**Hand-over after the visit: tilt-and-turn table for robot welding cells**

The customer builds welding cells and sells them through dealers. He needs a two-axis welding positioner that tilts and turns a fixture while the robot welds. He wants 300 a year, at a middle price.

**Work**
- 250 kg including the fixture, its centre of gravity up to 100 mm above the table face and 100 mm off the turning axis.
- Tilt ±90°, rotation ±360°, at least 65°/s on each.
- Repeats within ±0.2 mm at 400 mm from either axis.
- Holds any angle with the power off, and still knows its angles when power returns.
- Fixture and part swing within a 900 mm circle and must clear the floor at full tilt.

**Fits to**
- Fixtures: a 100 mm spigot, 5 mm long, and M10 screws, eight each on circles of 220, 400, 580 and 760 mm.
- Floor anchors M16 or M20.
- The robot's cabinet, which drives both axes: three-phase 200 V, 3.5 kW together.
- Welding return of 500 A at 60% duty on an EN 60974-12 connector. No welding current may cross a bearing.

**Room**
- Table face at most 900 mm above the floor, for loading.
- Bare and level: at most 1,550 mm long and 900 mm wide.
- At most 600 kg, for the dealers' cranes.

**Surroundings and service**
- Spatter, grinding dust and two-shift work. Drives to IP54.
- A dealer's fitter changes wear parts at the cell with hand tools, without losing the axis zeros.

**Maker**
A steel plate and machining shop. Stress relief is sent out, and its tumbler takes only small pieces, so large sheet edges are dressed another way.

The designer's answer:

**What the load asks of each axis**

The payload weighs 250 × 9.81 = 2,452 N. With the table vertical and the load 100 mm off centre, rotation must hold 2,452 × 0.1 = 245 N m.

Tilt depends on how far the load sits from the tilt axis. The table face ends up 305 mm above it, so the load's centre is √(405² + 100²) = 417 mm away and asks 1,023 N m. The cradle and table add about 500 N m by estimate. I design for 1,520 N m.

**Where the tilt axis goes**

The swing circle has a radius of 450 mm, and at 90° its rim hangs that far below the tilt axis. An axis 500 mm above the floor leaves 50 mm. The table face then stands at 805 mm.

A table level with the axis would need far less tilt torque, but a 900 mm circle would have to turn between the cradle's cheeks. They stand 572 mm apart now. The extra 328 mm makes the machine about 1,700 mm long with the same drive, and the uprights would stand in the torch's way. So the table rides above: its underside is 280 mm over the axis and the uprights' round tops are 200 mm over it.

**Two uprights instead of one arm**

A one-sided arm leaves one end open, but the payload alone would put 2,452 × 0.33 = 810 N m of bending on the tilt reducer's bearings, and the cradle's weight roughly doubles that. I support both ends. The second upright also gives a hollow trunnion for the cables.

The base is a U of S235 plate: 20 mm uprights, 15 mm side plates and a rolled 6 mm trough. The rotary drive's cover swings through it on a 300 mm radius, with the trough floor 360 mm below the axis. A casting would need a pattern and a foundry; welding suits this shop. Welding pulls the uprights, so the base is stress relieved, and then the seats in both uprights are faced 3 mm deep and bored in one clamping.

**Tilt drive**

| | Needed | Given |
|---|---|---|
| Reducer, 171:1 | 1,520 N m | 1,568 N m |
| Motor, at 80% efficiency | 1,520 / (171 × 0.8) = 11.1 N m | 12.7 N m |
| Brake | 1,520 / 171 = 8.9 N m | 16 N m |
| Motor speed at 78°/s | 13 × 171 = 2,223 rpm | 3,000 rpm at most |

A cycloidal reducer brings its own main bearings, so the drive cheek bolts straight to its output. The reducer's margin is only 3%, and a third of the load is an estimate, so this stays open. The 1,520 N m occurs only near full tilt with the full load at its full height, but the cradle's share has to be summed from its pieces. If it comes out over 1,568 − 1,023 = 545 N m, the reducer must be a size larger.

The input gear sits on the motor shaft and must run true. The C45 adapter therefore centres on the reducer's own pilot, and the motor centres in the adapter, both in ground seats.

At 91° the drive cheek meets a polyurethane buffer. An unbraked overrun with the rated load should end near 96° with 270 J, and the buffer is rated for 700 J; the overrun is an estimate to be tested.

The reducer's case overhangs the buffers, so a stud screwed into its block couldn't come out upwards. Each stud therefore stands in an open slot, with a nut below. The stud's centre stands 19 mm clear of the ledge's edge, which leaves room for a spanner. The overrun's 55 kN bends the 82 × 20 mm block on a lever of 16 mm, the pad's spread included: 55,000 × 16 / 5,467 = 161 MPa, and this plate yields at 225. The buffer's full 90 kN would bend the block for good, but it would hold: 1.44 kN m of 1.85.

**Keeping the table's centre open**

Welding current has to leave a turning table. A cable along the axis, rated for 180° of twist a metre, would need 2 m of free length for ±360°. Brushes on the table's rim would sit in the spatter. So the current goes down the middle, and the rotary reducer must be hollow.

The motor then hangs 99 mm off the axis and drives through a 17-tooth pinion and an 82-tooth wheel, module 2. With the reducer's 32.54:1 that makes 157:1, and 2,000 rpm gives 76.4°/s. The reducer is rated 490 N m against 245. The gear pair's 0.2 mm of tooth play shrinks to 0.2 / 82 / 32.54 × 400 = 0.03 mm at 400 mm radius.

**The current's own path**

The 800 × 25 mm C45 faceplate is live. It lies on a 3 mm laminate disc over the earthed hub, and a laminate ring and dowel locate it. A brass flange and tube lead the current down to two 25 × 40 mm brushes. 500 A at 60% is 500 × √0.6 = 387 A rms, or 19 A/cm² on the brushes.

The eight M8 faceplate screws are live too, and end in nuts bonded into laminate cups under the hub. At 10 kN each and a friction of 0.2 they hold 16 kN, or 13.9 once 1% of creep in the laminate has taken 1.3 kN from each. Weight with the table vertical (3.4 kN) and peak torque (1,225 / 0.18 = 6.8 kN) ask 10.2 kN. The two inner rings of fixture holes are blind, so no bolt or spatter reaches the insulation.

**Plate, bar and sheet at 300 a year**

Cheeks, shelves and ribs are laser cut from 20 mm S235 and welded; cheeks and shelves are then machined. Deck, hub and faceplate are plasma cut 5 to 10 mm over thickness, stress relieved and faced on both sides. Both reducer flanges, the trunnion and the bearing housing are C45, turned or milled. The gears are hardened 16MnCr5.

Drive cheek, hub and faceplate are each centred by a pilot and only clocked by a dowel. That dowel lies in a slot, so they need no fitting by hand.

The covers are 2 mm DC01, laser cut, bent or rolled, and welded. Their blanks are too large for the tumbler, so the edges are brushed flat first. The only die draws the tilt cover's rounded end.

**Cables across the tilt**

Three cables cross the tilt: motor power, encoder and the 19 mm welding return. They pass an acetal liner in the trunnion and run round a half circle of 115 mm radius, six return diameters, inside the idler cover. Clamps at both ends leave about 590 mm free, so ±90° twists them 153° a metre against a rating of 180.

All five cables end at a plate low in the idler upright. A lithium cell beside it keeps both encoders counting while the cabinet is off.

**Bought parts**

Reducers, servo motors with brakes and encoders, bearings, seals, brushes, buffers, connectors, cables and screws.

**Building and servicing it**

The tilt flange goes on the finished base first, then reducer, adapter and motor. The idler housing, drive cheek, buffers, trunnion and idler cheek follow. The rotary unit is built on the bench, lowered onto the shelves' dowels and screwed from below. Disc and faceplate go on from above, then the cables and end covers. Pins set both axis zeros.

Brushes come out sideways behind screwed caps once the rotary cover is off. The cell is changed from outside with the cabinet on. With the table level and its nut loosened, a buffer slides 50 mm toward the middle of the machine and comes out over the side plate.

**Check against the brief**

| Target | Verdict |
|---|---|
| 250 kg at 100/100 mm | Rotation met on torque, 245 of 490 N m. Tilt not shown: 1,520 of 1,568 N m rests on the cradle's estimated share. Near 65° of tilt the rotary reducer's bearings see about 580 N m of tipping moment, to be confirmed with its maker |
| ±90°, ±360° | Met. Rotation has no hard stop, and no machine cable twists with it |
| 65°/s | 78 and 76.4°/s by gearing. Worst load at full tilt speed draws 2.6 kW from a 2 kW motor for about two seconds: its torque at 2,223 rpm has to be checked against the motor's curve, then tested |
| ±0.2 mm at 400 mm | To be tested |
| Holds with power off | Met. The tilt's brake holds 1.8 times its load; the rotary brake must hold 245 / 157 = 1.6 N m and is rated 8 |
| Knows its angles | Met, by the backed-up encoders |
| 900 mm swing | Met, 50 mm clear. Anything over 1,000 mm across strikes the floor at 90° |
| Fixture pattern | Met. The inner two circles have 15 mm of thread; the spigot has 7.5 mm of room above the screw heads |
| Anchors | Met, 22 mm holes |
| 200 V, 3.5 kW | Voltage met. Power not shown: the worst loads at full speed take 2.6 + 0.4 = 3.0 kW at the shafts, and the motors' losses and acceleration have still to be added |
| 500 A, none through bearings | Met by layout and rating: 387 A rms against 500 A in the two brushes and 430 A in the cable. Insulation and heating to be tested |
| Face height 900 mm | Met, 805 mm |
| 1,550 × 900 mm | Met, 1,376 × 800 mm |
| 600 kg | Estimated at 450 kg, and nearer 490 by adding up the pieces. Met either way; to be weighed |
| IP54 | To be tested |
| Two shifts, grinding dust | Life of reducers, brushes and twisting cables has to be worked out from the cell's cycle. The covers' vents let dust in, so the insulation must be tested with it |
| Wear parts at the cell | Brushes, cell and buffers met. Encoder cables missed: each carries its encoder's backup, so unplugging one loses that zero, which is then set again with its pin. Both motors need encoders that keep their count without a cell, of a type that the cabinet's amplifiers can read |
| Middle price | Not costed: bought parts and shop hours have to be priced at 300 a year before release |

One risk remains. If the tilt's spring brake slips, the amplifier's braking lets the cradle sink at about 10°/s. If both fail, a buffer should just stop a loaded fall from about 75°, but not one from 45°. The cell's fence has to cover that case, but it can't shield whoever loads the table. So the tilt needs a second spring brake that holds the 8.9 N m alone; it may lengthen the machine, which has 174 mm to spare. Its place on the motor's shaft line and its own 24 V feed from the cabinet have still to be worked out.

The model that follows has neither this brake nor the new encoders yet, and I won't release it until both are in.

design.py (build123d, millimetres) builds the pieces and their assembly, and ends with product, the parts list, where each made piece names the folder of its shop programs. Its other words: bodies: what moves as one, the first standing still; joins: how the copies of a body hold; joints: a tree, each at 0 in the pose drawn; couples: gears, screws, belts and cables; cables: drawn only; order: each copy with the way it comes from, and how far; show: about six seconds of the product at work; stands: false if it is held, hung or bolted down; mounted: what a wall, door or bench holds; carries: the load of its use; yearly: how many are made in a year; spec: the ratings, loads, sizes and flows of such a product; drives: what moves each axis; tools: tool points with their payload; unit: two parts of one bought reducer or screw. Part 1 of 4:

FILE: design.py
"""Two-axis servo welding positioner, 250 kg: a tilting cradle with a turning faceplate."""
import math

from build123d import *


# ---------------------------------------------------------------- standards
PITCH = {3: 0.5, 4: 0.7, 5: 0.8, 6: 1, 8: 1.25, 10: 1.5, 12: 1.75, 16: 2}  # ISO metric coarse
CORE = {3: 2.5, 4: 3.3, 5: 4.2, 6: 5, 8: 6.8, 10: 8.5, 12: 10.2, 16: 14}
CLEAR = {3: 3.4, 4: 4.5, 5: 5.5, 6: 6.6, 8: 9, 10: 11, 12: 13.5}
HEAD_SEAT = {4: (8, 4.5), 5: (10, 5.5), 6: (11, 6.5), 8: (15, 9), 10: (18, 11), 12: (20, 13)}  # counterbores for ISO 4762
PILOT_PLAY, FLANGE_PLAY, WHEEL_PLAY = 0.1, 0.15, 0.03  # a spigot is this much under its bore: turned, milled, ground
PILOT_UNDER, SEAT_OVER, TRUE_OVER = 0.02, 0.08, 0.01  # a bought unit's pilot is h7, the seat round it F8, or H6 where it centres the tilt's input gear
BEARING_GRIP, SEAT_SLIDE = 0.02, 0.03  # a journal is this much over its bearing's bore (m5), a sliding seat this much over its ring (G7)
LEAD = 1  # lead-in chamfers
EDGE_BREAK, TORCH_BREAK, THREAD_MOUTH = 0.5, 1, 0.2  # chamfers where a hand meets a cut edge, a rougher plasma-cut one, or a tapped hole
SHEET_BREAK = 0.3  # the covers' flat blanks are brushed, and their rounded edges are drawn square
SLOT_PLAY, SLOT_FLOAT = 0.03, 1.5  # a steel dowel that only clocks a piece lies in a slot: its play across, and its room each way along
GROOVE_W, GROOVE_DEPTH = 4, 2.3  # face groove for a 3 mm O-ring
RADIAL_W, RADIAL_DEPTH = 5.4, 3  # piston groove for a 4 mm O-ring
ON_BASE = (Align.CENTER, Align.CENTER, Align.MIN)


def polar(r, angle):
    return (r * math.cos(math.radians(angle)), r * math.sin(math.radians(angle)))


def circle_of(r, count, first=0):
    return [polar(r, first + 360 * k / count) for k in range(count)]


# ---------------------------------------------------------------- base weldment
AXIS_Z = 500  # tilt axis over the floor
BASE_X = 388  # outer faces of the uprights
UPRIGHT_T, UPRIGHT_R = 20, 200
INNER_X = BASE_X - UPRIGHT_T
SEAT_DEPTH = 3  # spot face under each flange, cut after welding and deep enough to take out its pull
SIDE_T, ARM_W, ARM_R = 15, 60, 20
U_X, U_FLOOR, U_R = BASE_X - ARM_W, 140, 250
TROUGH_T, TROUGH_ANGLE = 6, 68
FLOOR_T = 6
TROUGH_END = (U_X - U_R + U_R * math.sin(math.radians(TROUGH_ANGLE)), U_FLOOR + U_R * (1 - math.cos(math.radians(TROUGH_ANGLE))))
LEDGE_W, LEDGE_T = 59, 8
LEDGE_TOP = TROUGH_END[1] + LEDGE_T
FOOT_X, FOOT_W, FOOT_L, FOOT_T, FOOT_R = 326, 80, 101, 15, 10
ANCHOR_D, ANCHOR_AT = 22, 81  # for M16 or M20 anchors
LUG_W, LUG_T, LUG_AT, LUG_M = 50, 15, 55, 16  # M16 eye bolts for a spreader beam, one on each upright
WINDOW_Z, WINDOW, WINDOW_R = 76, (110, 90), 10
PANEL_X, PLUG_WINDOW, CASE_X, CASE_WINDOW = -75, (146, 96), 105, (105, 77)  # for the connector plate and the battery case
CABLE_SLOT, CABLE_SLOT_Z = (90, 32), 277  # under both end covers

# ---------------------------------------------------------------- servo motors (130 mm flange, pilot 110, 4 x M8 on 145, shaft 22)
MOTOR_SQUARE, MOTOR_FLANGE_T, MOTOR_PILOT, MOTOR_PILOT_H = 130, 14, 110, 5
MOTOR_SEAT, MOTOR_BOLTS = MOTOR_PILOT + SEAT_OVER, circle_of(72.5, 4, 45)
SHAFT_D, SHAFT_L = 22, 57
KEY_W, KEY_L, KEY_AT, KEY_FLOOR, KEYWAY_TOP = 6, 25, 27, 7.5, 13.8  # DIN 6885 key 6 x 6
TILT_MOTOR_L, ROTARY_MOTOR_L = 290, 240  # with brake and encoder
POWER_AT, ENCODER_AT = 116, 18  # sockets: from the flange, from the rear end
POWER_PLUG = dict(thread=23, start=71, rise=38, reach=45)
ENCODER_PLUG = dict(thread=17, start=56, rise=25, reach=32)
GEAR_HUB_D, GEAR_SEAL = 40, (40, 55, 8)  # lip seal on both input gears
SEALING_RING = (6.2, 9.9, 1)  # DIN 7603 A under each draw screw, which grease would pass by

# ---------------------------------------------------------------- tilt drive
FLANGE_D, FLANGE_T = 368, 20  # both reducer flanges
FLANGE_X = INNER_X - FLANGE_T
TILT_FLANGE_H, TILT_SPIGOT, TILT_WEB = 34, 290, 22  # the reducer's pilot reaches through the web into the adapter
TILT_FLANGE_BOLTS = circle_of(165, 12)
TILT_CASE_D, TILT_CASE_T, TILT_PILOT, TILT_PILOT_H, TILT_GROOVE_AT = 280, 25, 240, 40, 34  # RV-160E type
TILT_CASE_BOLTS = circle_of(130, 12, 15)
TILT_OUTPUT_D, TILT_RATIO = 200, 171
TILT_SEAT, TILT_OUTPUT_SEAT = TILT_PILOT + SEAT_OVER, TILT_OUTPUT_D + SEAT_OVER
TILT_OUTPUT_BOLTS, TILT_OUTPUT_DOWEL = circle_of(75, 9, 90), [polar(75, 270)]
# Two fits centre the input gear: the adapter on the reducer's own pilot, and the motor in the adapter. Each has 0.03 of play, so the gear lies within 0.03 of the axis.
ADAPTER_SEAT, ADAPTER_SEAT_H, TILT_MOTOR_SEAT, TILT_MOTOR_SEAT_H = TILT_PILOT + TRUE_OVER, 21, MOTOR_PILOT + TRUE_OVER, 7
WHEEL_RELIEF, RING_LEAD = (0.5, 2), (1.2, 3)  # deep and long: the grinding wheel's run-out in both seats, the O-ring's lead-in
ADAPTER_X = FLANGE_X + TILT_WEB
ADAPTER_D, ADAPTER_FLANGE_T, ADAPTER_BODY_D, ADAPTER_H = 274, 29, 220, 62
ADAPTER_RECESS, ADAPTER_ROOM_D, ADAPTER_ROOM_H = ADAPTER_D + 4, 200, 34
ADAPTER_BOLTS, ADAPTER_PLUGS = circle_of(129, 6), circle_of(86, 2, 90)  # grease goes in at the lower plug; the upper one vents the first fill
DRAIN_ANGLE, DRAIN_R, DRAIN_D, DRAIN_SPOT = 110, 30, 8, (16, 1)  # old grease leaves past bearings, pins and discs, through the carrier and the drive cheek
DRAIN = [polar(DRAIN_R, DRAIN_ANGLE)]
GEAR_LEAD = (2, 6)  # deep and long: the cone that opens the seal's lip as the motor goes in
TILT_MOTOR_X = ADAPTER_X + ADAPTER_H
INPUT_TIP_X = TILT_MOTOR_X - SHAFT_L - 36

# ---------------------------------------------------------------- cradle
CHEEK_X, CHEEK_T, CHEEK_W, CHEEK_TOP, CHEEK_R, CHEEK_TOP_R = 286, 20, 240, 205, 70, 8
RECESS = 3  # pilots in the cheeks and the hub
OUTPUT_X = CHEEK_X + CHEEK_T - RECESS
OUTPUT_RING = 86  # bore of the O-ring round the reducer's centre hole
CHEEK_JACKS = circle_of(56, 2)  # jacking screws part the drive cheek from the reducer
CHEEK_BORE, TRUNNION_BOLTS = 60, circle_of(40, 6, 30)
DECK_TOP, DECK_T, DECK_X, DECK_END_W, DECK_R, DECK_ANGLE = 690, 30, 245, 200, 200, 35
DECK_Z = DECK_TOP - DECK_T
DECK_BOLTS = [(198, -40), (198, 0), (198, 40), (228, -20), (228, 20)]
DECK_DOWEL, DECK_DOWEL_LEAD = [(228, 55)], 1.5  # this lead-in and the dowel's own exceed the idler's float
SHELF_L, SHELF_PLATE, SHELF_T, SHELF_LAND = 110, 20, 19, 74  # only the land under the deck is faced, clear of the cheek and its weld
SHELF_Z = DECK_Z - SHELF_T
RIB_T, RIB_Y, RIB_L, RIB_H, RIB_TIP, RIB_HEEL, RIB_SNIPE = 20, 70, 100, 40, 20, 15, 6  # the snipe clears the shelf's weld

# ---------------------------------------------------------------- tilt stops
# The drive cheek's edge meets a buffer's steel cap at 91 degrees. An unbraked overrun with the rated load brings 115 J of motion at 90 degrees, and 26 J
# of fall for each degree more: it ends at 96 with 270 J, 55 kN and 6.3 kN m on the cheek, of which the gearing passes 2.4 to stop the motor's rotor.
# The buffer takes 700 J by 98.5 degrees, before any steel meets. A slipping brake brings less: the shorted motor lets the cradle sink slowly.
# Each stud stands in a slot that is open toward the middle of the machine, and its nut lies clear of the ledge, within a spanner's reach.
BUFFER_D, BUFFER_H, BUFFER_CAP, BUFFER_M, BUFFER_STUD = 80, 53, 8, 12, 37
BUFFER_WASHER = (13, 29, 3)  # DIN 6796 conical washer, drawn flat
STOP_X, STOP_Y, STOP_W, STOP_T = 290, 113, 82, 20

# ---------------------------------------------------------------- idler
HOUSING_D, HOUSING_SPIGOT, HOUSING_H = 270, 180, 44  # spigot and height
HOUSING_BOLTS, CAP_BOLTS = circle_of(122, 12), circle_of(82.5, 6, 30)
TILT_ZERO, TILT_ZERO_D, TILT_ZERO_DEPTH, TILT_ZERO_WAY = [polar(104, 165)], 10, 12, 13  # a pin through upright and housing finds the cheek's hole at zero tilt
IDLER_BEARING, IDLER_BEARING_AT, IDLER_FLOAT = (100, 150, 24), 8, 2  # 6020, its outer ring floats
IDLER_SHOULDER_D, CAP_T, CAP_BORE = 138, 6, 120
TRUNNION_D, TRUNNION_BORE, RETAINER_T = 112, 56, 8
TRUNNION_SHOULDER = FLANGE_X + IDLER_BEARING_AT - OUTPUT_X
RETAINER_PLAY = 0.05  # the ring seats on the trunnion, so the screws press solid steel; it only backs the pressed-on bearing
TRUNNION_L = TRUNNION_SHOULDER + IDLER_BEARING[2] + RETAINER_PLAY
RETAINER_X = OUTPUT_X + TRUNNION_L
LINER_BORE, LINER_PLAY, LINER_COLLAR_D, LINER_COLLAR_T, LINER_FLARE = 51, 0.2, 62, 4, 3  # keeps the twisting cables off the steel
LINER_L, LINER_NOSE = RETAINER_X + RETAINER_T - OUTPUT_X, 4  # in from the ring's outer face, and proud of it
RETAINER_BORE, COLLAR_ROOM = 59, (LINER_COLLAR_D + 0.5, LINER_COLLAR_T + 0.3)  # the ring shuts the liner's collar in against the trunnion's end

# ---------------------------------------------------------------- rotary drive
REDUCER_Z = DECK_TOP + FLANGE_T
ROTARY_FLANGE_H, ROTARY_SPIGOT = 50, 300
GEAR_FLOOR = REDUCER_Z - ROTARY_FLANGE_H
ROTARY_FLANGE_BOLTS, ROTARY_FLANGE_DOWEL = circle_of(170, 12), [polar(172, -105)]
FLANGE_JACKS = circle_of(160, 2, -105)  # M6 screws lift the flange off its dowel
JACK_HOLES = circle_of(126, 2, -55) + circle_of(126, 2, -35)
ROTARY_CASE_D, ROTARY_CASE_T, ROTARY_PILOT, ROTARY_SEAT_H, ROTARY_RING = 222, 25, 182, 18, 186  # RV-50C type
ROTARY_CASE_BOLTS = circle_of(104, 8, 22.5)
ROTARY_OUTPUT_D, ROTARY_OUTPUT_H, ROTARY_RATIO = 160, 46, 32.54
ROTARY_SEAT, ROTARY_OUTPUT_SEAT = ROTARY_PILOT + SEAT_OVER, ROTARY_OUTPUT_D + SEAT_OVER
HUB_BOLTS, HUB_DOWEL = circle_of(65, 9), [polar(65, 180)]
MODULE, WHEEL_TEETH, PINION_TEETH, BACKLASH = 2, 82, 17, 0.1
MOTOR_Y = -MODULE * (WHEEL_TEETH + PINION_TEETH) / 2
WHEEL_Z, WHEEL_W, WHEEL_BORE, WHEEL_BOLTS = 665, 16, 70, circle_of(44, 6)
GEAR_ROOM_D, PINION_ROOM_D, PINION_ROOM_H = 174, 48, 26
CENTRE_BEARING, TUBE_SEAL = (60, 85, 13), (48, 62, 8)  # 6912 and a lip seal
UPPER_BEARING, UPPER_FLOAT = (60, 78, 10), 0.5  # a 6812 in the reducer's carrier holds the centre gear's other end; its outer ring slides, with this end float
PLATE_T, PLATE_X, PLATE_FRONT, PLATE_BACK, PLATE_CORNER = 28, 105, -165, 124, 36
PLATE_Z = GEAR_FLOOR - PLATE_T
PLATE_BOLTS = [(85, -95), (85, 80), (0, 112), (-85, 80), (-85, -95)]
PLATE_DOWELS, PLATE_PLUGS = [(88, -62), (-50, 100)], [(-32, 68), (32, 68)]  # the plugs are the grease's inlet and drain
PLATE_LAND, PLATE_RELIEF = ROTARY_SPIGOT - 4, 1  # the plate seats on the flange's spigot alone, clear of the deck
GEAR_RING_R, GEAR_RING_LOBE_R = 92, 32  # path of the gear room's O-ring
MOUNT_H, MOUNT_SPIGOT, MOUNT_BORE = 44, 70, 50
ROTARY_MOTOR_Z = PLATE_Z - MOUNT_H
PINION_SOCKET, PINION_HUB_H, PINION_NECK_D, PINION_TEETH_AT, PINION_W = 33, 37, 28, 52, 18
PINION_RELIEF_D, PINION_RELIEF_W = 28.4, 3  # chip room behind the keyway
PINION_Z, PINION_H = ROTARY_MOTOR_Z + SHAFT_L - PINION_SOCKET, PINION_TEETH_AT + PINION_W
OUTPUT_Z = REDUCER_Z + ROTARY_OUTPUT_H
TUBE_BORE, TUBE_L, TUBE_FLANGE_D, TUBE_FLANGE_T, TUBE_RING = 42, 130, 76, 3.9, 54
TUBE_RECESS = 4  # deeper than the tube's flange, so that the hub seats on the reducer
TUBE_Z = OUTPUT_Z - TUBE_RECESS + TUBE_FLANGE_T - TUBE_L

# ---------------------------------------------------------------- table and welding return
HUB_D, HUB_T, HUB_BORE, HUB_JACKS = 410, 24, 60, circle_of(130, 4, 67.5)  # the M8 holes take lifting eyes too
HUB_Z = OUTPUT_Z - RECESS
ROTARY_ZERO, ROTARY_ZERO_D = [polar(191, 80)], 8  # a pin up through the deck finds the hole in the hub at zero rotation
OUTLET_ANGLE, OUTLET_R, OUTLET_D, OUTLET_Z, OUTLET_RING, OUTLET_SEAT = 20, 65, 6, 13, 8, 14  # grease and air leave above the gearing, through the carrier and the hub
OUTLET = [polar(OUTLET_R, OUTLET_ANGLE)]
NOTCH_AT, NOTCH_W, NOTCH_R = 125, 50, 8  # the outlet's plug sits in a notch of the hub
OUTLET_L = NOTCH_AT - OUTLET_R + OUTLET_D
DISC_D, DISC_T, DISC_PLAY = HUB_D + 36, 3, 0.5  # overhangs the earthed hub by 18
TABLE_D, TABLE_T, TABLE_BORE = 800, 25, 100
TABLE_Z = HUB_Z + HUB_T + DISC_T
TABLE_TOP = TABLE_Z + TABLE_T
TABLE_BOLTS, TABLE_SEAT, TABLE_HOLE = circle_of(180, 8), (20, 12), 10  # M8 screws, which float 1 each way
TABLE_BORE_H = 15  # the bore ends on a lip, which the earth flange is screwed to from above
CENTRING_D, CENTRING_PLAY, CENTRING_HUB, CENTRING_TABLE = 104, 0.06, 7, 4  # a laminate ring pilots the faceplate on the hub: its depth in each
CENTRING_H, CENTRING_FLOOR, CENTRING_BORE = CENTRING_HUB + DISC_T + CENTRING_TABLE - 0.3, 3.5, 52
TABLE_DOWEL_ANGLE, TABLE_DOWEL_D, TABLE_DOWEL_GRIP, TABLE_DOWEL_PLAY = 112.5, 20, 0.07, 0.06  # one laminate dowel clocks the faceplate
TABLE_DOWEL, TABLE_SLOT_L = [polar(150, TABLE_DOWEL_ANGLE)], 26  # its slot points at the ring, so the two never fight
TABLE_DOWEL_L, TABLE_DOWEL_STEP, TABLE_DOWEL_HUB, TABLE_DOWEL_SEAT = 25, 14, 12, 11
FIXTURE_M, OPEN_HOLES = 10, circle_of(290, 8) + circle_of(380, 8)
BLIND_HOLES, FIXTURE_THREAD = circle_of(110, 8) + circle_of(200, 8), 15  # blind over the hub, so that no bolt or spatter reaches the insulation
# The faceplate's screws are live, and end in wide nuts that lie in laminate cups under the hub, away from chips and spatter: 6 of creepage to the hub.
# At 10 kN a screw the laminate bears 13.5 MPa, and 1 % of creep takes 1.3 kN from the conical washer. Friction holds 16 kN; weight and peak torque ask 10.
CUP_D, CUP_H, CUP_WALL, CUP_FLOOR, CUP_BOND = 40, 16, 3, 3, 0.2  # the hub's pocket, the laminate in it, and the epoxy's room on a diameter
SLEEVE_D, SLEEVE_BORE, SLEEVE_L = 14, 10, 10.5  # the cup's neck, which ends inside the disc
NUT_D, NUT_T = CUP_D - 2 * CUP_WALL, 10
WASHER_D, WASHER_T, LOCK_WASHER_T = 18, 1.6, 0.7  # ISO 7093 M6 on the laminate, DIN 6798 on the earth stud
EARTH_FLANGE_D, EARTH_FLANGE_T, EARTH_BOLTS = 88, 10, circle_of(36, 4, 45)
EARTH_BOSS_D, EARTH_BOSS_H, EARTH_PILOT, EARTH_PILOT_H = 48, 14, 40, 5  # the boss below holds the tube, the pilot above shuts the faceplate's centre
EARTH_FLANGE_Z = TABLE_Z + CENTRING_TABLE - EARTH_FLANGE_T - EARTH_BOSS_H
EARTH_SEAT_D, EARTH_SEAT_H, EARTH_GRIP = 34, 20, 0.08
EARTH_TUBE_D, EARTH_TUBE_WALL, EARTH_TUBE_L = 36, 5, 224
EARTH_NECK = EARTH_TUBE_L - EARTH_SEAT_H - 1
TRACK_D, TRACK_L, TRACK_LEAD = 35, 90, 4  # the brushes run on the tube's turned end
EARTH_TUBE_Z = EARTH_FLANGE_Z + EARTH_SEAT_H - EARTH_TUBE_L
BUSH_L, BUSH_GRIP, BUSH_BORE, BUSH_COLLAR_D, BUSH_COLLAR_T = 16, 0.09, TRACK_D + 0.4, 46, 17  # the brush carrier under its collar keeps it in
BUSH_LEAD = (1, 3)  # deep and long: the collar's cone opens the tube seal's lip, and the centre tube's nose follows flush with it
CARRIER_X, CARRIER_FRONT, CARRIER_BACK, CARRIER_H, CARRIER_BORE, BLOCK_T, BLOCK_BORE = 92, -25, 50, 48, 44, 25, 56
BLOCK_Z = PLATE_Z - BLOCK_T
CARRIER_Z = BLOCK_Z - CARRIER_H
BLOCK_SEAT, CARRIER_THREAD = (19, 13.5), 19  # leaves 6 of air between the earthed screws and the live carrier
BLOCK_BOLTS, CARRIER_BOLTS, TERMINAL = [(-52, 34), (52, 34)], [(-82, 38), (82, 38)], (48, 34)
BRUSH_W, BRUSH_H, BRUSH_BACK, BRUSH_POCKET = 25, 40, 65, 3  # IEC 60136 brush 25 x 40, 19 A/cm2 rms
BRUSH_CAP, BRUSH_CAP_T, BRUSH_CAP_POCKET, BRUSH_CAP_BOLTS = (50, 38), 6, 2, [(-19, 0), (19, 0)]  # its screws catch before the spring does
SPRING_D, SPRING_SEAT, SPRING_WIRE, SPRING_FREE, SPRING_COILS = 22, 22.4, 1.6, 46, 4
SPRING_FITTED = CARRIER_X + BRUSH_CAP_POCKET - BRUSH_BACK + BRUSH_POCKET
PIGTAIL_D, PIGTAIL_X, PIGTAIL_SLOT, PIGTAIL_SLOT_AT, PIGTAIL_BOLTS, PIGTAIL_TURN = 8, 54, 10, 43, [(-70, 22), (70, 22)], 25
LUG_OFFSET, RETURN_LUG, PIGTAIL_LUG = 22, dict(hole=10.5, palm=26, t=5, reach=32), dict(hole=6.4, palm=14, t=3, reach=22)
RETURN_WASHER, TABLE_WASHER, CONTACT_WASHER = (10.5, 23, 2.5), (8.4, 18, 2), (6.4, 14, 1.5)  # DIN 6796 conical washers, drawn flat

# ---------------------------------------------------------------- covers
SHEET_T, BEND_R, RELIEF_W = 2, 2, 2.5
TILT_COVER_R, TILT_COVER_L, TILT_COVER_DROP, TILT_COVER_CUT, TILT_COVER_KNEE = 165, 450, 250, 52, 40
END_H, END_ROUND = 12, 10  # the end is a drawn tray, and weld fills the gaps at its two lower corners
HOOD_L = TILT_COVER_L - END_H
HOOK_Y, HOOK_Z, HOOK_D, HOOK_L, HOOK_HEAD = 40, 147, 6, 10, (10, 4.5)  # the cover hangs behind the heads of two shoulder screws
HOOKS = [(-HOOK_Y, HOOK_Z), (HOOK_Y, HOOK_Z)]
COVER_BAR_W, COVER_BAR_T, HOOK_PLAY, HOOK_LIFT = 124, 3, 0.5, 6
TILT_EAR, TILT_EAR_TOP, EAR_R, EAR_SLOT = 24, -3, 6, (11, 6)
TILT_COVER_SCREWS = [(side * 177.5, z) for side in (-1, 1) for z in (-43, -123, -203)]
VENT_L, VENT_W, VENT_PITCH = 85, 5, 15
TILT_VENTS = [(80 + 140 * i, -28 - VENT_PITCH * k) for i in range(3) for k in range(13)]
IDLER_COVER_R, IDLER_COVER_L, IDLER_COVER_DROP, IDLER_COVER_CUT = 130, 150, 244, (48, 81)
IDLER_EAR, IDLER_EAR_TOP, IDLER_VENT_W = 20, -3, 4
IDLER_COVER_SCREWS = [(side * 140, z) for side in (-1, 1) for z in (-11, -188)]
IDLER_VENTS = [(75, -21 - 10 * k) for k in range(17)]
BOX_X, BOX_Y, BOX_H, BOX_CORNER = 115, 180, 400, 45
BOX_EAR, BOX_EAR_Y = 25, 120  # the ears, and the dressed seam between the halves
BOX_SCREWS = [(sx * 129, sy * 100) for sx in (-1, 1) for sy in (-1, 1)]
BOX_WINDOW, BOX_WINDOW_TOP, BOX_WINDOW_R = (160, 180), -151, 5
BOX_VENT_L, BOX_VENTS = 105, [(0, -43 - VENT_PITCH * k) for k in range(22)]

# ---------------------------------------------------------------- cable ways and connectors
RETURN_D, POWER_D, SIGNAL_D = 19, 13, 8
SADDLE, SADDLE_PINCH, SADDLE_BOLT, SADDLE_MOUTH = (84, 17, 20), 0.5, 35, 3  # two saddles, face to face, make a clamp with rounded mouths
SADDLE_GROOVES = [(-24, SIGNAL_D), (-7, POWER_D), (16, RETURN_D)]
BRACKET_T, BRACKET_R, BRACKET_W, BRACKET_FOOT, BRACKET_BOLT, BRACKET_PITCH = 6, 8, 36, 36, 25, 20
HANGER_AT, HANGER_DROP, HANGER_TRAY, HANGER_SADDLE = (-86, -50), 145, 113, 67
STAY_Y, STAY_Z, STAY_L, STAY_SADDLE = 20, 335, 108, 60
HANGER_BOLTS = [(HANGER_AT[0] + side * BRACKET_PITCH / 2, HANGER_AT[1] - BRACKET_BOLT) for side in (-1, 1)]
STAY_BOLTS = [(-STAY_Y - BRACKET_BOLT, STAY_Z - AXIS_Z + side * BRACKET_PITCH / 2) for side in (-1, 1)]
# The three twisting cables hang side by side in one half circle from the liner to the slot, 6 diameters of the welding return in radius.
# They are clamped near its end: 590 of free length share the tilt's 90 degrees, 153 a metre.
IN_LINER = [(-14, -5), (-8, 11), (11, 8)]  # each cable's y, and its height over the axis
LOOP_X, LOOP_R, LOOP_CLAMP = RETAINER_X + RETAINER_T + LINER_NOSE, (AXIS_Z + IN_LINER[2][1] - CABLE_SLOT_Z) / 2, 150  # the clamp: degrees from the top
LOOP_Z = CABLE_SLOT_Z + LOOP_R
LOOP_STAY_SADDLE, LOOP_STAY_TRAY, LOOP_STAY_PITCH = 28, 42, 60
PANEL, PANEL_T = (186, 130), 3
PANEL_SCREWS = [(sx * 83, sy * 55) for sx in (-1, 1) for sy in (-1, 1)]
POWER_SOCKETS, ENCODER_SOCKETS, SOCKET_M = [(2, 23), (2, -23)], [(48, 23), (48, -23)], 25
RETURN_SOCKET, RETURN_M, EARTH_STUD = (-47, 16), 24, (-47, -30)
SOCKET_FLAT, SOCKET_PLAY = 1, 0.3  # two flats on each socket's thread take the plug's torque
SOCKET_COLLAR, SOCKET_BACK, SOCKET_THREAD = 30, 20, 12  # on its lead, a socket passes the trunnion and the bare cable slots
CASE_FLANGE, CASE_FLANGE_T, CASE_BODY, CASE_DEPTH, CASE_R, LID_T = (132, 88), 8, (104, 76), 25, 11, 3
CASE_ROOM, CASE_ROOM_R, BOARD_LEDGE, PIN_ROOM, PIN_FLOOR = (96, 68), 7, -13, (96, 46), -16
LID_SCREWS, CASE_SCREWS = [(sx * 60, sy * 30) for sx in (-1, 1) for sy in (-1, 1)], [(-60, 0), (60, 0)]  # the case's own two lie under the lid
BOARD, BOARD_T, BOARD_AT = (70, 64), 1.6, (10, 0)
BOARD_PLUGS, PLUG_PINS, HOLDER_HOLES = [(-26, 14), (-26, -14)], 2.5, [(-23.25, 6), (23.25, -6)]  # two JST XH headers, and the pegs of an AA holder
BOARD_HOLES = [(sx * 30, sy * 27) for sx in (-1, 1) for sy in (-1, 1)]
BOARD_POSTS = [(BOARD_AT[0] + x, BOARD_AT[1] + y) for x, y in BOARD_HOLES]
GLANDS, GLAND_M, GLAND_PITCH, GLAND_H = [(-37, y) for _, y in BOARD_PLUGS], 16, 1.5, 25  # wide enough to pass the leads' plugs


# ================================================================ features
def shifted(points, dx=0, dy=0):
    return [(x + dx, y + dy) for x, y in points]


def both_ends(points):
    return points + [(-x, -y) for x, y in points]


def outline(*corners):
    """A sketch through corners (x, y), or (x, y, radius) where one is rounded."""
    if sum(a[0] * b[1] - a[1] * b[0] for a, b in zip(corners, corners[1:] + corners[:1])) < 0:
        corners = corners[::-1]
    with BuildSketch() as sketch:
        Polygon(*[c[:2] for c in corners], align=None)
        for x, y, *radius in corners:
            if radius and radius[0]:
                fillet(sketch.vertices().sort_by_distance((x, y, 0))[0], radius[0])
    return sketch.sketch


def bent(points, t, radius):
    """The section of a bent sheet: one face runs through points, the metal lies to their left."""
    ways = [(Vector(b) - Vector(a)).normalized() for a, b in zip(points, points[1:])]
    near, far = [], []
    for point, before, after in zip(points, ways[:1] + ways, ways + ways[-1:]):
        left = Vector(-before.Y - after.Y, before.X + after.X) * (t / (1 + before.dot(after)))
        turn = before.cross(after).Z
        radii = (0, 0) if abs(turn) < 1e-9 else (radius + t, radius) if turn > 0 else (radius, radius + t)
        near.append((*point, radii[0]))
        far.append((point[0] + left.X, point[1] + left.Y, radii[1]))
    return outline(*near, *far[::-1])


def arch(r, drop):
    """A round top about the origin, on straight sides."""
    with BuildSketch() as sketch:
        with BuildLine():
            Polyline((-r, 0), (-r, -drop), (r, -drop), (r, 0))
            ThreePointArc((r, 0), (0, r), (-r, 0))
        make_face()
    return sketch.sketch


def turned(*profile):
    """Revolves a half section of (diameter, z) about Z."""
    revolve(Plane.XZ * outline(*[(d / 2, z) for d, z in profile]), Axis.Z)


def bore(points, d, z0, z1):
    with Locations(*[(x, y, min(z0, z1)) for x, y in points]):
        Cylinder(d / 2, abs(z1 - z0), align=ON_BASE, mode=Mode.SUBTRACT)


def countersunk(points, d, mouth, floor, size):
    with Locations(*[Plane((x, y, mouth), x_dir=(1, 0, 0), z_dir=(0, 0, floor - mouth)) for x, y in points]):
        Cone(d / 2 + size, d / 2, size, align=ON_BASE, mode=Mode.SUBTRACT)


def seat(d, mouth, floor, at=(0, 0), lead=LEAD):
    """A fitting bore with a lead-in at its mouth."""
    bore([at], d, mouth, floor)
    countersunk([at], d, mouth, floor, lead)


def break_edges(part, size=EDGE_BREAK):
    """Chamfers the outline of a plate on both faces."""
    levels = part.edges().group_by(Axis.Z)
    chamfer(levels[0] + levels[-1], size)


def dowel_slot(dowel, pivot, width, length, grow=0):
    """Points at the fit that the piece would turn about, so the two never fight."""
    with BuildSketch() as sketch:
        with Locations(dowel):
            SlotOverall(length + 2 * grow, width + 2 * grow, rotation=math.degrees(math.atan2(dowel[1] - pivot[1], dowel[0] - pivot[0])))
    return sketch.sketch


def slotted(slot, face, depth, lead):
    """A dowel's slot with its lead-in, in a face that looks down."""
    extrude(Pos(0, 0, face) * dowel_slot(*slot), depth, mode=Mode.SUBTRACT)
    extrude(Pos(0, 0, face) * dowel_slot(*slot, lead), lead, taper=45, mode=Mode.SUBTRACT)


def drill_depth(m, thread):
    return thread + 2 * PITCH[m]


def tapped(points, m, face, thread):
    """Blind threads; a negative length goes down from the face."""
    bore(points, m, face, face + thread)
    bore(points, CORE[m], face, face + math.copysign(drill_depth(m, abs(thread)), thread))


def counterbored(points, m, face, far):
    bore(points, CLEAR[m], face, far)
    bore(points, HEAD_SEAT[m][0], face, face + math.copysign(HEAD_SEAT[m][1], far - face))


def ring_groove(ring_bore, face):
    """A face groove for a 3 mm O-ring, in a face that looks up."""
    with BuildSketch(Plane.XY.offset(face)) as sketch:
        Circle(ring_bore / 2 + GROOVE_W)
        Circle(ring_bore / 2, mode=Mode.SUBTRACT)
    extrude(sketch.sketch, -GROOVE_DEPTH, mode=Mode.SUBTRACT)


def gear_outline(teeth):
    """Involute spur teeth, 20 degrees, one tooth on +X."""
    pitch_r = MODULE * teeth / 2
    base_r, tip_r, root_r = pitch_r * math.cos(math.radians(20)), pitch_r + MODULE, pitch_r - 1.25 * MODULE

    def involute(r):
        angle = math.acos(min(base_r / r, 1))
        return math.tan(angle) - angle

    def half(r):
        return math.degrees((math.pi * MODULE - 2 * BACKLASH) / 4 / pitch_r + involute(pitch_r) - involute(r))

    low = max(base_r, root_r)
    radii = [low + (tip_r - low) * f for f in (0, 0.12, 0.35, 0.65, 1)]
    step = 360 / teeth
    with BuildLine() as tooth:
        for side in (-1, 1):
            Spline(*[polar(r, side * half(r)) for r in radii])
            if low > root_r:
                Line(polar(root_r, side * half(low)), polar(low, side * half(low)))
        ThreePointArc(*[polar(tip_r, a) for a in (-half(tip_r), 0, half(tip_r))])
        ThreePointArc(*[polar(root_r, a) for a in (half(low), step / 2, step - half(low))])
    return Face(Wire([edge.rotate(Axis.Z, k * step) for k in range(teeth) for edge in tooth.edges()]))


# Thread lengths of the blind holes, plugs and dowels
MOTOR_THREAD, MOUNT_THREAD, CASE_THREAD, PLATE_THREAD = 19, 15, 18, 20
SMALL_THREAD, BLOCK_THREAD, CAP_THREAD, BRUSH_CAP_THREAD = 12, 14, 13, 21
TERMINAL_THREAD, PIGTAIL_THREAD, BOARD_THREAD = 20, 14, 8
PLUG_M, PLUG_PITCH, PLUG_THREAD = 10, 1, 12  # DIN 908 M10 x 1
DOWEL_D, DOWEL_L, SMALL_DOWEL_D, SMALL_DOWEL_L = 10, 24, 8, 20
DOWEL_SEAT, SMALL_DOWEL_SEAT = DOWEL_L / 2 + 1, SMALL_DOWEL_L / 2 + 1
SPIGOT_SEAT = FLANGE_T + SEAT_DEPTH


# ================================================================ base
DRIVE_WINDOWS, IDLER_WINDOWS = [(0, WINDOW)], [(PANEL_X, PLUG_WINDOW), (CASE_X, CASE_WINDOW)]
IDLER_SCREWS = IDLER_COVER_SCREWS + shifted(PANEL_SCREWS, PANEL_X, WINDOW_Z - AXIS_Z) + shifted(LID_SCREWS, CASE_X, WINDOW_Z - AXIS_Z)
CASE_THREADS = shifted(CASE_SCREWS, CASE_X, WINDOW_Z - AXIS_Z)


def on_loop(r, ahead=0):
    """Out from the upright and up from the floor: a point on the clamp's radius, or ahead of it along the cables."""
    (out, up), (on_out, on_up) = polar(r, 90 - LOOP_CLAMP), polar(ahead, -LOOP_CLAMP)
    return LOOP_X - BASE_X + out + on_out, LOOP_Z + up + on_up


LOOP_TRAY_R = LOOP_R - SADDLE[1]
LOOP_KNEE, LOOP_TIP = on_loop(LOOP_TRAY_R, LOOP_STAY_SADDLE), on_loop(LOOP_TRAY_R, LOOP_STAY_SADDLE - LOOP_STAY_TRAY)
LOOP_STAY_Z = LOOP_KNEE[1] + LOOP_KNEE[0] / math.tan(math.radians(180 - LOOP_CLAMP))
LOOP_STAY_BOLTS = [(side * LOOP_STAY_PITCH / 2, LOOP_STAY_Z + BRACKET_BOLT - AXIS_Z) for side in (-1, 1)]


def upright_outline(windows):
    with BuildSketch() as sketch:
        add(arch(UPRIGHT_R, AXIS_Z))
        for x, size in windows:
            with Locations((x, WINDOW_Z - AXIS_Z)):
                RectangleRounded(*size, WINDOW_R, mode=Mode.SUBTRACT)
        with Locations((0, CABLE_SLOT_Z - AXIS_Z)):
            SlotOverall(*CABLE_SLOT, mode=Mode.SUBTRACT)
    return sketch.sketch


def make_drive_upright():
    with BuildPart() as part:
        extrude(upright_outline(DRIVE_WINDOWS), UPRIGHT_T)
        break_edges(part)
        bore([(0, 0)], FLANGE_D + 2, 0, SEAT_DEPTH)
        seat(TILT_SPIGOT, SEAT_DEPTH, UPRIGHT_T)
        bore(TILT_FLANGE_BOLTS, 12, 0, UPRIGHT_T)
        bore(TILT_COVER_SCREWS, 5, 0, UPRIGHT_T)
        tapped(STAY_BOLTS + HOOKS, 5, UPRIGHT_T, -SMALL_THREAD)
    return part.part


def make_idler_upright():
    with BuildPart() as part:
        extrude(upright_outline(IDLER_WINDOWS), UPRIGHT_T)
        break_edges(part)
        bore([(0, 0)], HOUSING_D + 2, 0, SEAT_DEPTH)
        seat(HOUSING_SPIGOT, SEAT_DEPTH, UPRIGHT_T)
        bore(TILT_ZERO, TILT_ZERO_WAY, 0, UPRIGHT_T)
        bore(HOUSING_BOLTS, 10, 0, UPRIGHT_T)
        bore(IDLER_SCREWS, 5, 0, UPRIGHT_T)
        tapped(CASE_THREADS, 4, UPRIGHT_T, -SMALL_THREAD)
        tapped(LOOP_STAY_BOLTS, 5, UPRIGHT_T, -SMALL_THREAD)
    return part.part


def side_plate_outline():
    half = [(BASE_X, 0), (BASE_X, AXIS_Z), (U_X, AXIS_Z, ARM_R), (U_X, U_FLOOR, U_R)]
    return outline(*half, *[(-x, *rest) for x, *rest in half[::-1]])


def make_side_plate():
    with BuildPart() as part:
        extrude(side_plate_outline(), SIDE_T)
        break_edges(part)
    return part.part


def make_trough():
    centre = (U_X - U_R, U_FLOOR + U_R)
    with BuildPart() as part:
        with BuildSketch(Plane.XZ):
            with BuildLine():
                inner = CenterArc(centre, U_R, -90, TROUGH_ANGLE)
                outer = CenterArc(centre, U_R + TROUGH_T, -90, TROUGH_ANGLE)
                Line(inner @ 1, outer @ 1)
                Polyline(inner @ 0, (0, U_FLOOR), (0, U_FLOOR - TROUGH_T), outer @ 0)
            make_face()
            mirror(about=Plane.YZ)
        extrude(amount=UPRIGHT_R, both=True)
    return part.part


def make_ledge():
    with BuildPart() as part:
        Box(LEDGE_W, 2 * UPRIGHT_R, LEDGE_T, align=ON_BASE)
    return part.part


def make_floor_plate():
    with BuildPart() as part:
        Box(2 * INNER_X, 2 * UPRIGHT_R, FLOOR_T, align=ON_BASE)
    return part.part


def foot_outline():
    half = [(FOOT_W / 2 + FOOT_R, 0), (FOOT_W / 2 + FOOT_R, 1), (FOOT_W / 2, 1, FOOT_R - 1), (FOOT_W / 2, FOOT_L, FOOT_R)]
    with BuildSketch() as sketch:
        add(outline(*half, *[(-x, *rest) for x, *rest in half[::-1]]))
        with Locations((0, ANCHOR_AT)):
            Circle(ANCHOR_D / 2, mode=Mode.SUBTRACT)
    return sketch.sketch


def make_foot():
    with BuildPart() as part:
        extrude(foot_outline(), FOOT_T)
    return part.part


def make_lifting_lug():
    with BuildPart() as part:
        extrude(arch(LUG_W / 2, LUG_AT), LUG_T)
        bore([(0, 0)], LUG_M, 0, LUG_T)
    return part.part


def stop_outline():
    """Its slot runs out at the round end, so that a buffer slides in and out sideways."""
    with BuildSketch() as sketch:
        add(arch(STOP_W / 2, INNER_X - STOP_X))
        with Locations((0, STOP_W / 2)):
            SlotCenterToCenter(STOP_W, CLEAR[BUFFER_M], rotation=90, mode=Mode.SUBTRACT)
    return sketch.sketch


def make_stop_block():
    with BuildPart() as part:
        extrude(stop_outline(), STOP_T)
    return part.part


# ================================================================ tilt drive
def make_tilt_flange():
    spigot = TILT_SPIGOT - FLANGE_PLAY
    with BuildPart() as part:
        turned((0, 0), (FLANGE_D, 0), (FLANGE_D, SPIGOT_SEAT), (spigot, SPIGOT_SEAT), (spigot, TILT_FLANGE_H - LEAD), (spigot - 2 * LEAD, TILT_FLANGE_H), (0, TILT_FLANGE_H))
        seat(TILT_SEAT, 0, TILT_FLANGE_H)
        seat(ADAPTER_RECESS, TILT_FLANGE_H, TILT_WEB)
        counterbored(TILT_FLANGE_BOLTS, 12, 0, SPIGOT_SEAT)
        bore(TILT_CASE_BOLTS, 12, 0, TILT_FLANGE_H)
        bore(ADAPTER_BOLTS, 8, 0, TILT_FLANGE_H)
    return part.part


def piston_groove(d, middle):
    """The corners of an O-ring groove in a spigot, from below to above."""
    root = TILT_PILOT - 2 * RADIAL_DEPTH
    return [(d, middle - RADIAL_W / 2), (root, middle - RADIAL_W / 2), (root, middle + RADIAL_W / 2), (d, middle + RADIAL_W / 2)]


ADAPTER_SEAL_Z = ADAPTER_H - TILT_MOTOR_SEAT_H - GEAR_SEAL[2]


def make_tilt_adapter():
    (deep, long), recess = RING_LEAD, ADAPTER_H - TILT_MOTOR_SEAT_H
    with BuildPart() as part:
        turned((ADAPTER_SEAT, ADAPTER_SEAT_H), (ADAPTER_SEAT, long), (ADAPTER_SEAT + 2 * deep, 0), (ADAPTER_D - 2 * LEAD, 0), (ADAPTER_D, LEAD), (ADAPTER_D, ADAPTER_FLANGE_T),
               (ADAPTER_BODY_D, ADAPTER_FLANGE_T), (ADAPTER_BODY_D, ADAPTER_H - LEAD), (ADAPTER_BODY_D - 2 * LEAD, ADAPTER_H), (0, ADAPTER_H), (0, ADAPTER_SEAT_H))
        seat(ADAPTER_ROOM_D, ADAPTER_SEAT_H, ADAPTER_ROOM_H)
        seat(TILT_MOTOR_SEAT, ADAPTER_H, recess)
        bore([(0, 0)], ADAPTER_SEAT + 2 * WHEEL_RELIEF[0], ADAPTER_SEAT_H - WHEEL_RELIEF[1], ADAPTER_SEAT_H)
        bore([(0, 0)], TILT_MOTOR_SEAT + 2 * WHEEL_RELIEF[0], recess, recess + WHEEL_RELIEF[1])
        seat(GEAR_SEAL[1], recess, ADAPTER_SEAL_Z)
        bore([(0, 0)], GEAR_HUB_D + 4, ADAPTER_ROOM_H, ADAPTER_H)
        bore(ADAPTER_BOLTS, CLEAR[8], 0, ADAPTER_FLANGE_T)
        tapped(MOTOR_BOLTS, 8, ADAPTER_H, -MOTOR_THREAD)
        bore(ADAPTER_PLUGS, PLUG_M - PLUG_PITCH, ADAPTER_ROOM_H, ADAPTER_H)
        bore(ADAPTER_PLUGS, PLUG_M, ADAPTER_H, ADAPTER_H - PLUG_THREAD)
    return part.part


# ================================================================ cradle
def cheek_outline():
    h = CHEEK_W / 2
    return outline((-h, -h, CHEEK_R), (h, -h, CHEEK_R), (h, CHEEK_TOP, CHEEK_TOP_R), (-h, CHEEK_TOP, CHEEK_TOP_R))


CHEEK_SLOT = (*TILT_OUTPUT_DOWEL, (0, 0), DOWEL_D + SLOT_PLAY, DOWEL_D + 2 * SLOT_FLOAT)  # the reducer's pilot centres the cheek, and its dowel clocks it


def make_drive_cheek():
    floor = CHEEK_T - RECESS
    with BuildPart() as part:
        extrude(cheek_outline(), CHEEK_T)
        break_edges(part)
        seat(TILT_OUTPUT_SEAT, CHEEK_T, floor)
        ring_groove(OUTPUT_RING, floor)
        bore(TILT_OUTPUT_BOLTS, CLEAR[12], 0, CHEEK_T)
        extrude(Pos(0, 0, floor) * dowel_slot(*CHEEK_SLOT), -DOWEL_SEAT, mode=Mode.SUBTRACT)
        chamfer(part.edges(Select.LAST).group_by(Axis.Z)[-1], LEAD / 2)
        bore(CHEEK_JACKS, 8, 0, CHEEK_T)
        bore(DRAIN, DRAIN_SPOT[0], 0, DRAIN_SPOT[1])
        bore(DRAIN, PLUG_M, 0, CHEEK_T)
    return part.part

def make_idler_cheek():
    with BuildPart() as part:
        extrude(cheek_outline(), CHEEK_T)
        break_edges(part)
        seat(TRUNNION_D, CHEEK_T, CHEEK_T - RECESS)
        seat(CHEEK_BORE, 0, CHEEK_T)
        bore(TRUNNION_BOLTS, 10, 0, CHEEK_T)
        bore(TILT_ZERO, TILT_ZERO_D, CHEEK_T, CHEEK_T - TILT_ZERO_DEPTH)
    return part.part


SHELF_X = CHEEK_X - SHELF_L / 2


def make_shelf():
    with BuildPart() as part:
        Box(SHELF_L, DECK_END_W, SHELF_PLATE, align=ON_BASE)
        with Locations(((SHELF_LAND - SHELF_L) / 2, 0, SHELF_T)):
            Box(SHELF_LAND, DECK_END_W, SHELF_PLATE - SHELF_T, align=ON_BASE, mode=Mode.SUBTRACT)
        bore(shifted(DECK_BOLTS, -SHELF_X), CLEAR[12], 0, SHELF_T)
        bore(shifted(DECK_DOWEL, -SHELF_X), DOWEL_D, 0, SHELF_T)
    return part.part


def rib_outline():
    return outline((0, -RIB_SNIPE), (-RIB_SNIPE, 0), (-RIB_L, 0), (-RIB_L, -RIB_TIP, 3), (-RIB_HEEL, -RIB_H, 20), (0, -RIB_H))


def make_rib():
    with BuildPart() as part:
        extrude(rib_outline(), RIB_T)
    return part.part


def deck_outline():
    """A round middle that runs out along its tangents into the two ends."""
    a, y = math.radians(DECK_ANGLE), DECK_END_W / 2
    neck = (DECK_R - y * math.cos(a)) / math.sin(a)
    half = [(DECK_X, -y, 5), (DECK_X, y, 5), (neck, y, 40), (0, DECK_R / math.cos(a), DECK_R), (-neck, y, 40)]
    return outline(*half, *[(-x, -v, r) for x, v, r in half])


def make_deck():
    with BuildPart() as part:
        extrude(deck_outline(), DECK_T)
        break_edges(part, TORCH_BREAK)
        seat(ROTARY_SPIGOT, DECK_T, 0)
        bore(ROTARY_FLANGE_BOLTS + both_ends(DECK_BOLTS), 12, 0, DECK_T)
        bore(ROTARY_FLANGE_DOWEL, DOWEL_D, 0, DECK_T)
        for dowel in both_ends(DECK_DOWEL):
            seat(DOWEL_D, 0, DOWEL_SEAT, dowel, DECK_DOWEL_LEAD)
        bore(ROTARY_ZERO, ROTARY_ZERO_D, 0, DECK_T)
        bore(BOX_SCREWS, 6, 0, DECK_T)
    return part.part


# ================================================================ idler
def make_idler_housing():
    spigot, shoulder = HOUSING_SPIGOT - PILOT_PLAY, IDLER_BEARING_AT - IDLER_FLOAT
    with BuildPart() as part:
        turned((0, 0), (HOUSING_D - 2 * LEAD, 0), (HOUSING_D, LEAD), (HOUSING_D, SPIGOT_SEAT), (spigot, SPIGOT_SEAT), (spigot, HOUSING_H - LEAD), (spigot - 2 * LEAD, HOUSING_H), (0, HOUSING_H))
        seat(IDLER_BEARING[1], HOUSING_H, shoulder)
        bore([(0, 0)], IDLER_SHOULDER_D, 0, shoulder)
        counterbored(HOUSING_BOLTS, 10, 0, SPIGOT_SEAT)
        bore(TILT_ZERO, TILT_ZERO_D, 0, SPIGOT_SEAT)
        tapped(CAP_BOLTS, 6, HOUSING_H, -CAP_THREAD)
    return part.part


CAP_SPIGOT_H = HOUSING_H - IDLER_BEARING_AT - IDLER_BEARING[2] - IDLER_FLOAT


def make_bearing_cap():
    spigot = IDLER_BEARING[1] - 0.1
    with BuildPart() as part:
        turned((IDLER_SHOULDER_D, -CAP_SPIGOT_H), (spigot - 2 * LEAD, -CAP_SPIGOT_H), (spigot, LEAD - CAP_SPIGOT_H), (spigot, 0), (HOUSING_SPIGOT, 0),
               (HOUSING_SPIGOT, CAP_T), (CAP_BORE, CAP_T), (CAP_BORE, 0), (IDLER_SHOULDER_D, 0))
        bore(CAP_BOLTS, CLEAR[6], 0, CAP_T)
    return part.part


CABLE_MOUTH = 2  # chamfer where cables enter a bore


def make_trunnion():
    body, journal = TRUNNION_D - PILOT_PLAY, IDLER_BEARING[0] + BEARING_GRIP
    with BuildPart() as part:
        turned((0, 0), (body - 2 * LEAD, 0), (body, LEAD), (body, TRUNNION_SHOULDER), (journal, TRUNNION_SHOULDER), (journal, TRUNNION_L - LEAD), (journal - 2 * LEAD, TRUNNION_L), (0, TRUNNION_L))
        seat(TRUNNION_BORE, 0, TRUNNION_L, lead=CABLE_MOUTH)
        bore(TRUNNION_BOLTS, CLEAR[10], 0, TRUNNION_L)
    return part.part


def make_retaining_ring():
    with BuildPart() as part:
        Cylinder(TRUNNION_D / 2, RETAINER_T, align=ON_BASE)
        bore([(0, 0)], COLLAR_ROOM[0], 0, COLLAR_ROOM[1])
        seat(RETAINER_BORE, COLLAR_ROOM[1], RETAINER_T, lead=LEAD / 2)
        bore(TRUNNION_BOLTS, CLEAR[10], 0, RETAINER_T)
    return part.part


def make_cable_liner():
    """Free in the trunnion and in the retaining ring, which its nose centres; its collar lies between the two."""
    shank, nose, hole, collar_top = TRUNNION_BORE - LINER_PLAY, RETAINER_BORE - LINER_PLAY, LINER_BORE, LINER_COLLAR_T - RETAINER_T
    with BuildPart() as part:
        turned((hole + 2 * LEAD, -LINER_L), (shank - LEAD, -LINER_L), (shank, LEAD - LINER_L), (shank, -RETAINER_T), (LINER_COLLAR_D, -RETAINER_T), (LINER_COLLAR_D, collar_top),
               (nose, collar_top), (nose, LINER_NOSE), (hole + 2 * LINER_FLARE, LINER_NOSE), (hole, LINER_NOSE - LINER_FLARE), (hole, LEAD - LINER_L))
    return part.part


# ================================================================ rotary drive
ROTARY_SPIGOT_H = ROTARY_FLANGE_H - FLANGE_T
PLATE_SLOT = (PLATE_DOWELS[1], PLATE_DOWELS[0], SMALL_DOWEL_D + SLOT_PLAY, SMALL_DOWEL_D + 2 * SLOT_FLOAT)  # the first dowel locates the motor plate, the second clocks it


def make_rotary_flange():
    spigot, top = ROTARY_SPIGOT - FLANGE_PLAY, ROTARY_FLANGE_H
    with BuildPart() as part:
        turned((0, 0), (spigot - 2 * LEAD, 0), (spigot, LEAD), (spigot, ROTARY_SPIGOT_H), (FLANGE_D, ROTARY_SPIGOT_H), (FLANGE_D, top), (0, top))
        seat(ROTARY_SEAT, top, top - ROTARY_SEAT_H, lead=0.5)
        bore([(0, 0)], GEAR_ROOM_D, 0, top)
        bore([(0, MOTOR_Y)], PINION_ROOM_D, 0, PINION_ROOM_H)
        ring_groove(ROTARY_RING, top)
        counterbored(ROTARY_FLANGE_BOLTS, 12, top, ROTARY_SPIGOT_H)
        bore(ROTARY_FLANGE_DOWEL, DOWEL_D, ROTARY_SPIGOT_H, top)
        bore(FLANGE_JACKS, 6, ROTARY_SPIGOT_H, top)
        bore(JACK_HOLES, 8, 0, top)
        tapped(ROTARY_CASE_BOLTS, 8, top, -CASE_THREAD)
        tapped(PLATE_BOLTS, 8, 0, PLATE_THREAD)
        bore(PLATE_DOWELS[:1], SMALL_DOWEL_D, 0, SMALL_DOWEL_SEAT)
        slotted(PLATE_SLOT, 0, SMALL_DOWEL_SEAT, LEAD / 2)
    return part.part


def gear_ring_outline(grow=0):
    """The line of the O-ring round the centre wheel and the pinion."""
    lean = math.degrees(math.asin((GEAR_RING_R - GEAR_RING_LOBE_R) / -MOTOR_Y))
    with BuildSketch() as sketch:
        with BuildLine():
            big = CenterArc((0, 0), GEAR_RING_R + grow, -lean, 180 + 2 * lean)
            small = CenterArc((0, MOTOR_Y), GEAR_RING_LOBE_R + grow, 180 + lean, 180 - 2 * lean)
            Line(big @ 1, small @ 0)
            Line(small @ 1, big @ 0)
        make_face()
    return sketch.sketch


def motor_plate_outline():
    c = PLATE_CORNER
    half = [(PLATE_X - c, PLATE_FRONT, 5), (PLATE_X, PLATE_FRONT + c, 5), (PLATE_X, PLATE_BACK - c, 5), (PLATE_X - c, PLATE_BACK, 5)]
    return outline(*half, *[(-x, y, r) for x, y, r in half[::-1]])


BEARING_FLOOR = PLATE_T - CENTRE_BEARING[2]
BEARING_RELIEF_D, BEARING_RELIEF_H = 78, 2


def make_motor_plate():
    motor = (0, MOTOR_Y)
    with BuildPart() as part:
        extrude(motor_plate_outline(), PLATE_T)
        groove = gear_ring_outline(GROOVE_W / 2) - gear_ring_outline(-GROOVE_W / 2)
        extrude(Pos(0, 0, PLATE_T) * groove, -GROOVE_DEPTH, mode=Mode.SUBTRACT)
        with BuildSketch(Plane.XY.offset(PLATE_T)):
            add(motor_plate_outline())
            Circle(PLATE_LAND / 2, mode=Mode.SUBTRACT)
        extrude(amount=-PLATE_RELIEF, mode=Mode.SUBTRACT)
        seat(CENTRE_BEARING[1] + SEAT_SLIDE, PLATE_T, BEARING_FLOOR)
        bore([(0, 0)], BEARING_RELIEF_D, BEARING_FLOOR, BEARING_FLOOR - BEARING_RELIEF_H)
        bore([(0, 0)], TUBE_SEAL[0] + 6, 0, PLATE_T)
        seat(TUBE_SEAL[1], 0, TUBE_SEAL[2])
        seat(MOUNT_SPIGOT, 0, RECESS, motor)
        seat(GEAR_SEAL[1], RECESS, RECESS + GEAR_SEAL[2], motor)
        bore([motor], GEAR_HUB_D + 4, 0, PLATE_T)
        bore(PLATE_BOLTS, CLEAR[8], 0, PLATE_T)
        bore(PLATE_DOWELS, SMALL_DOWEL_D, PLATE_T, PLATE_T - SMALL_DOWEL_L / 2)
        tapped(shifted(MOTOR_BOLTS, *motor), 8, 0, MOUNT_THREAD)
        tapped(BLOCK_BOLTS, 6, 0, BLOCK_THREAD)
        tapped(HANGER_BOLTS, 5, 0, SMALL_THREAD)
        bore(PLATE_PLUGS, PLUG_M - PLUG_PITCH, 0, PLATE_T)
        bore(PLATE_PLUGS, PLUG_M, 0, PLUG_THREAD)
    return part.part


def motor_outline():
    with BuildSketch() as sketch:
        RectangleRounded(MOTOR_SQUARE, MOTOR_SQUARE, 14)
    return sketch.sketch


MOUNT_SPIGOT_H = RECESS - 0.5


def make_motor_mount():
    spigot, top = MOUNT_SPIGOT - PILOT_PLAY, MOUNT_H + MOUNT_SPIGOT_H
    with BuildPart() as part:
        extrude(motor_outline(), MOUNT_H)
        turned((0, MOUNT_H), (spigot, MOUNT_H), (spigot, top - 0.5), (spigot - 1, top), (0, top))
        seat(MOTOR_SEAT, 0, MOTOR_PILOT_H + 1)
        bore([(0, 0)], MOUNT_BORE, 0, top)
        bore(MOTOR_BOLTS, CLEAR[8], 0, MOUNT_H)
    return part.part


def make_centre_wheel():
    with BuildPart() as part:
        extrude(gear_outline(WHEEL_TEETH), WHEEL_W)
        seat(WHEEL_BORE, WHEEL_W, 0)
        counterbored(WHEEL_BOLTS, 6, 0, WHEEL_W)
    return part.part


def keyway(z0, z1):
    with Locations((0, 0, z0)):
        Box(KEYWAY_TOP, KEY_W, z1 - z0, align=(Align.MIN, Align.CENTER, Align.MIN), mode=Mode.SUBTRACT)


def make_pinion():
    with BuildPart() as part:
        turned((0, 0), (GEAR_HUB_D, 0), (GEAR_HUB_D, PINION_HUB_H - 2), (GEAR_HUB_D - 2, PINION_HUB_H), (PINION_NECK_D, PINION_HUB_H), (PINION_NECK_D, PINION_TEETH_AT), (0, PINION_TEETH_AT))
        extrude(Pos(0, 0, PINION_TEETH_AT) * gear_outline(PINION_TEETH), PINION_W)
        seat(SHAFT_D, 0, PINION_SOCKET)
        bore([(0, 0)], PINION_RELIEF_D, PINION_SOCKET - PINION_RELIEF_W, PINION_SOCKET)
        keyway(0, PINION_SOCKET)
        counterbored([(0, 0)], 6, PINION_H, 0)
    return part.part


def make_centre_tube():
    d, neck = TUBE_SEAL[0], TUBE_L - TUBE_FLANGE_T
    with BuildPart() as part:
        turned((TUBE_BORE, 0), (d - 2, 0), (d, 3), (d, neck), (TUBE_FLANGE_D - 0.1, neck), (TUBE_FLANGE_D - 0.1, TUBE_L), (TUBE_BORE, TUBE_L))
    return part.part


# ================================================================ table and welding return
OUTLET_MOUTH = Plane((*polar(NOTCH_AT, OUTLET_ANGLE), OUTLET_Z), z_dir=(*polar(1, OUTLET_ANGLE), 0))
HUB_SLOT = (*HUB_DOWEL, (0, 0), DOWEL_D + SLOT_PLAY, DOWEL_D + 2 * SLOT_FLOAT)  # the reducer's pilot centres the hub, and its dowel clocks it
TABLE_SLOT = (*TABLE_DOWEL, (0, 0), TABLE_DOWEL_D, TABLE_SLOT_L)


def hub_outline(notch_at=NOTCH_AT):
    with BuildSketch() as sketch:
        Circle(HUB_D / 2)
        with PolarLocations(notch_at + HUB_D / 4, 1, OUTLET_ANGLE):
            RectangleRounded(HUB_D / 2, NOTCH_W, NOTCH_R, mode=Mode.SUBTRACT)
    return sketch.sketch
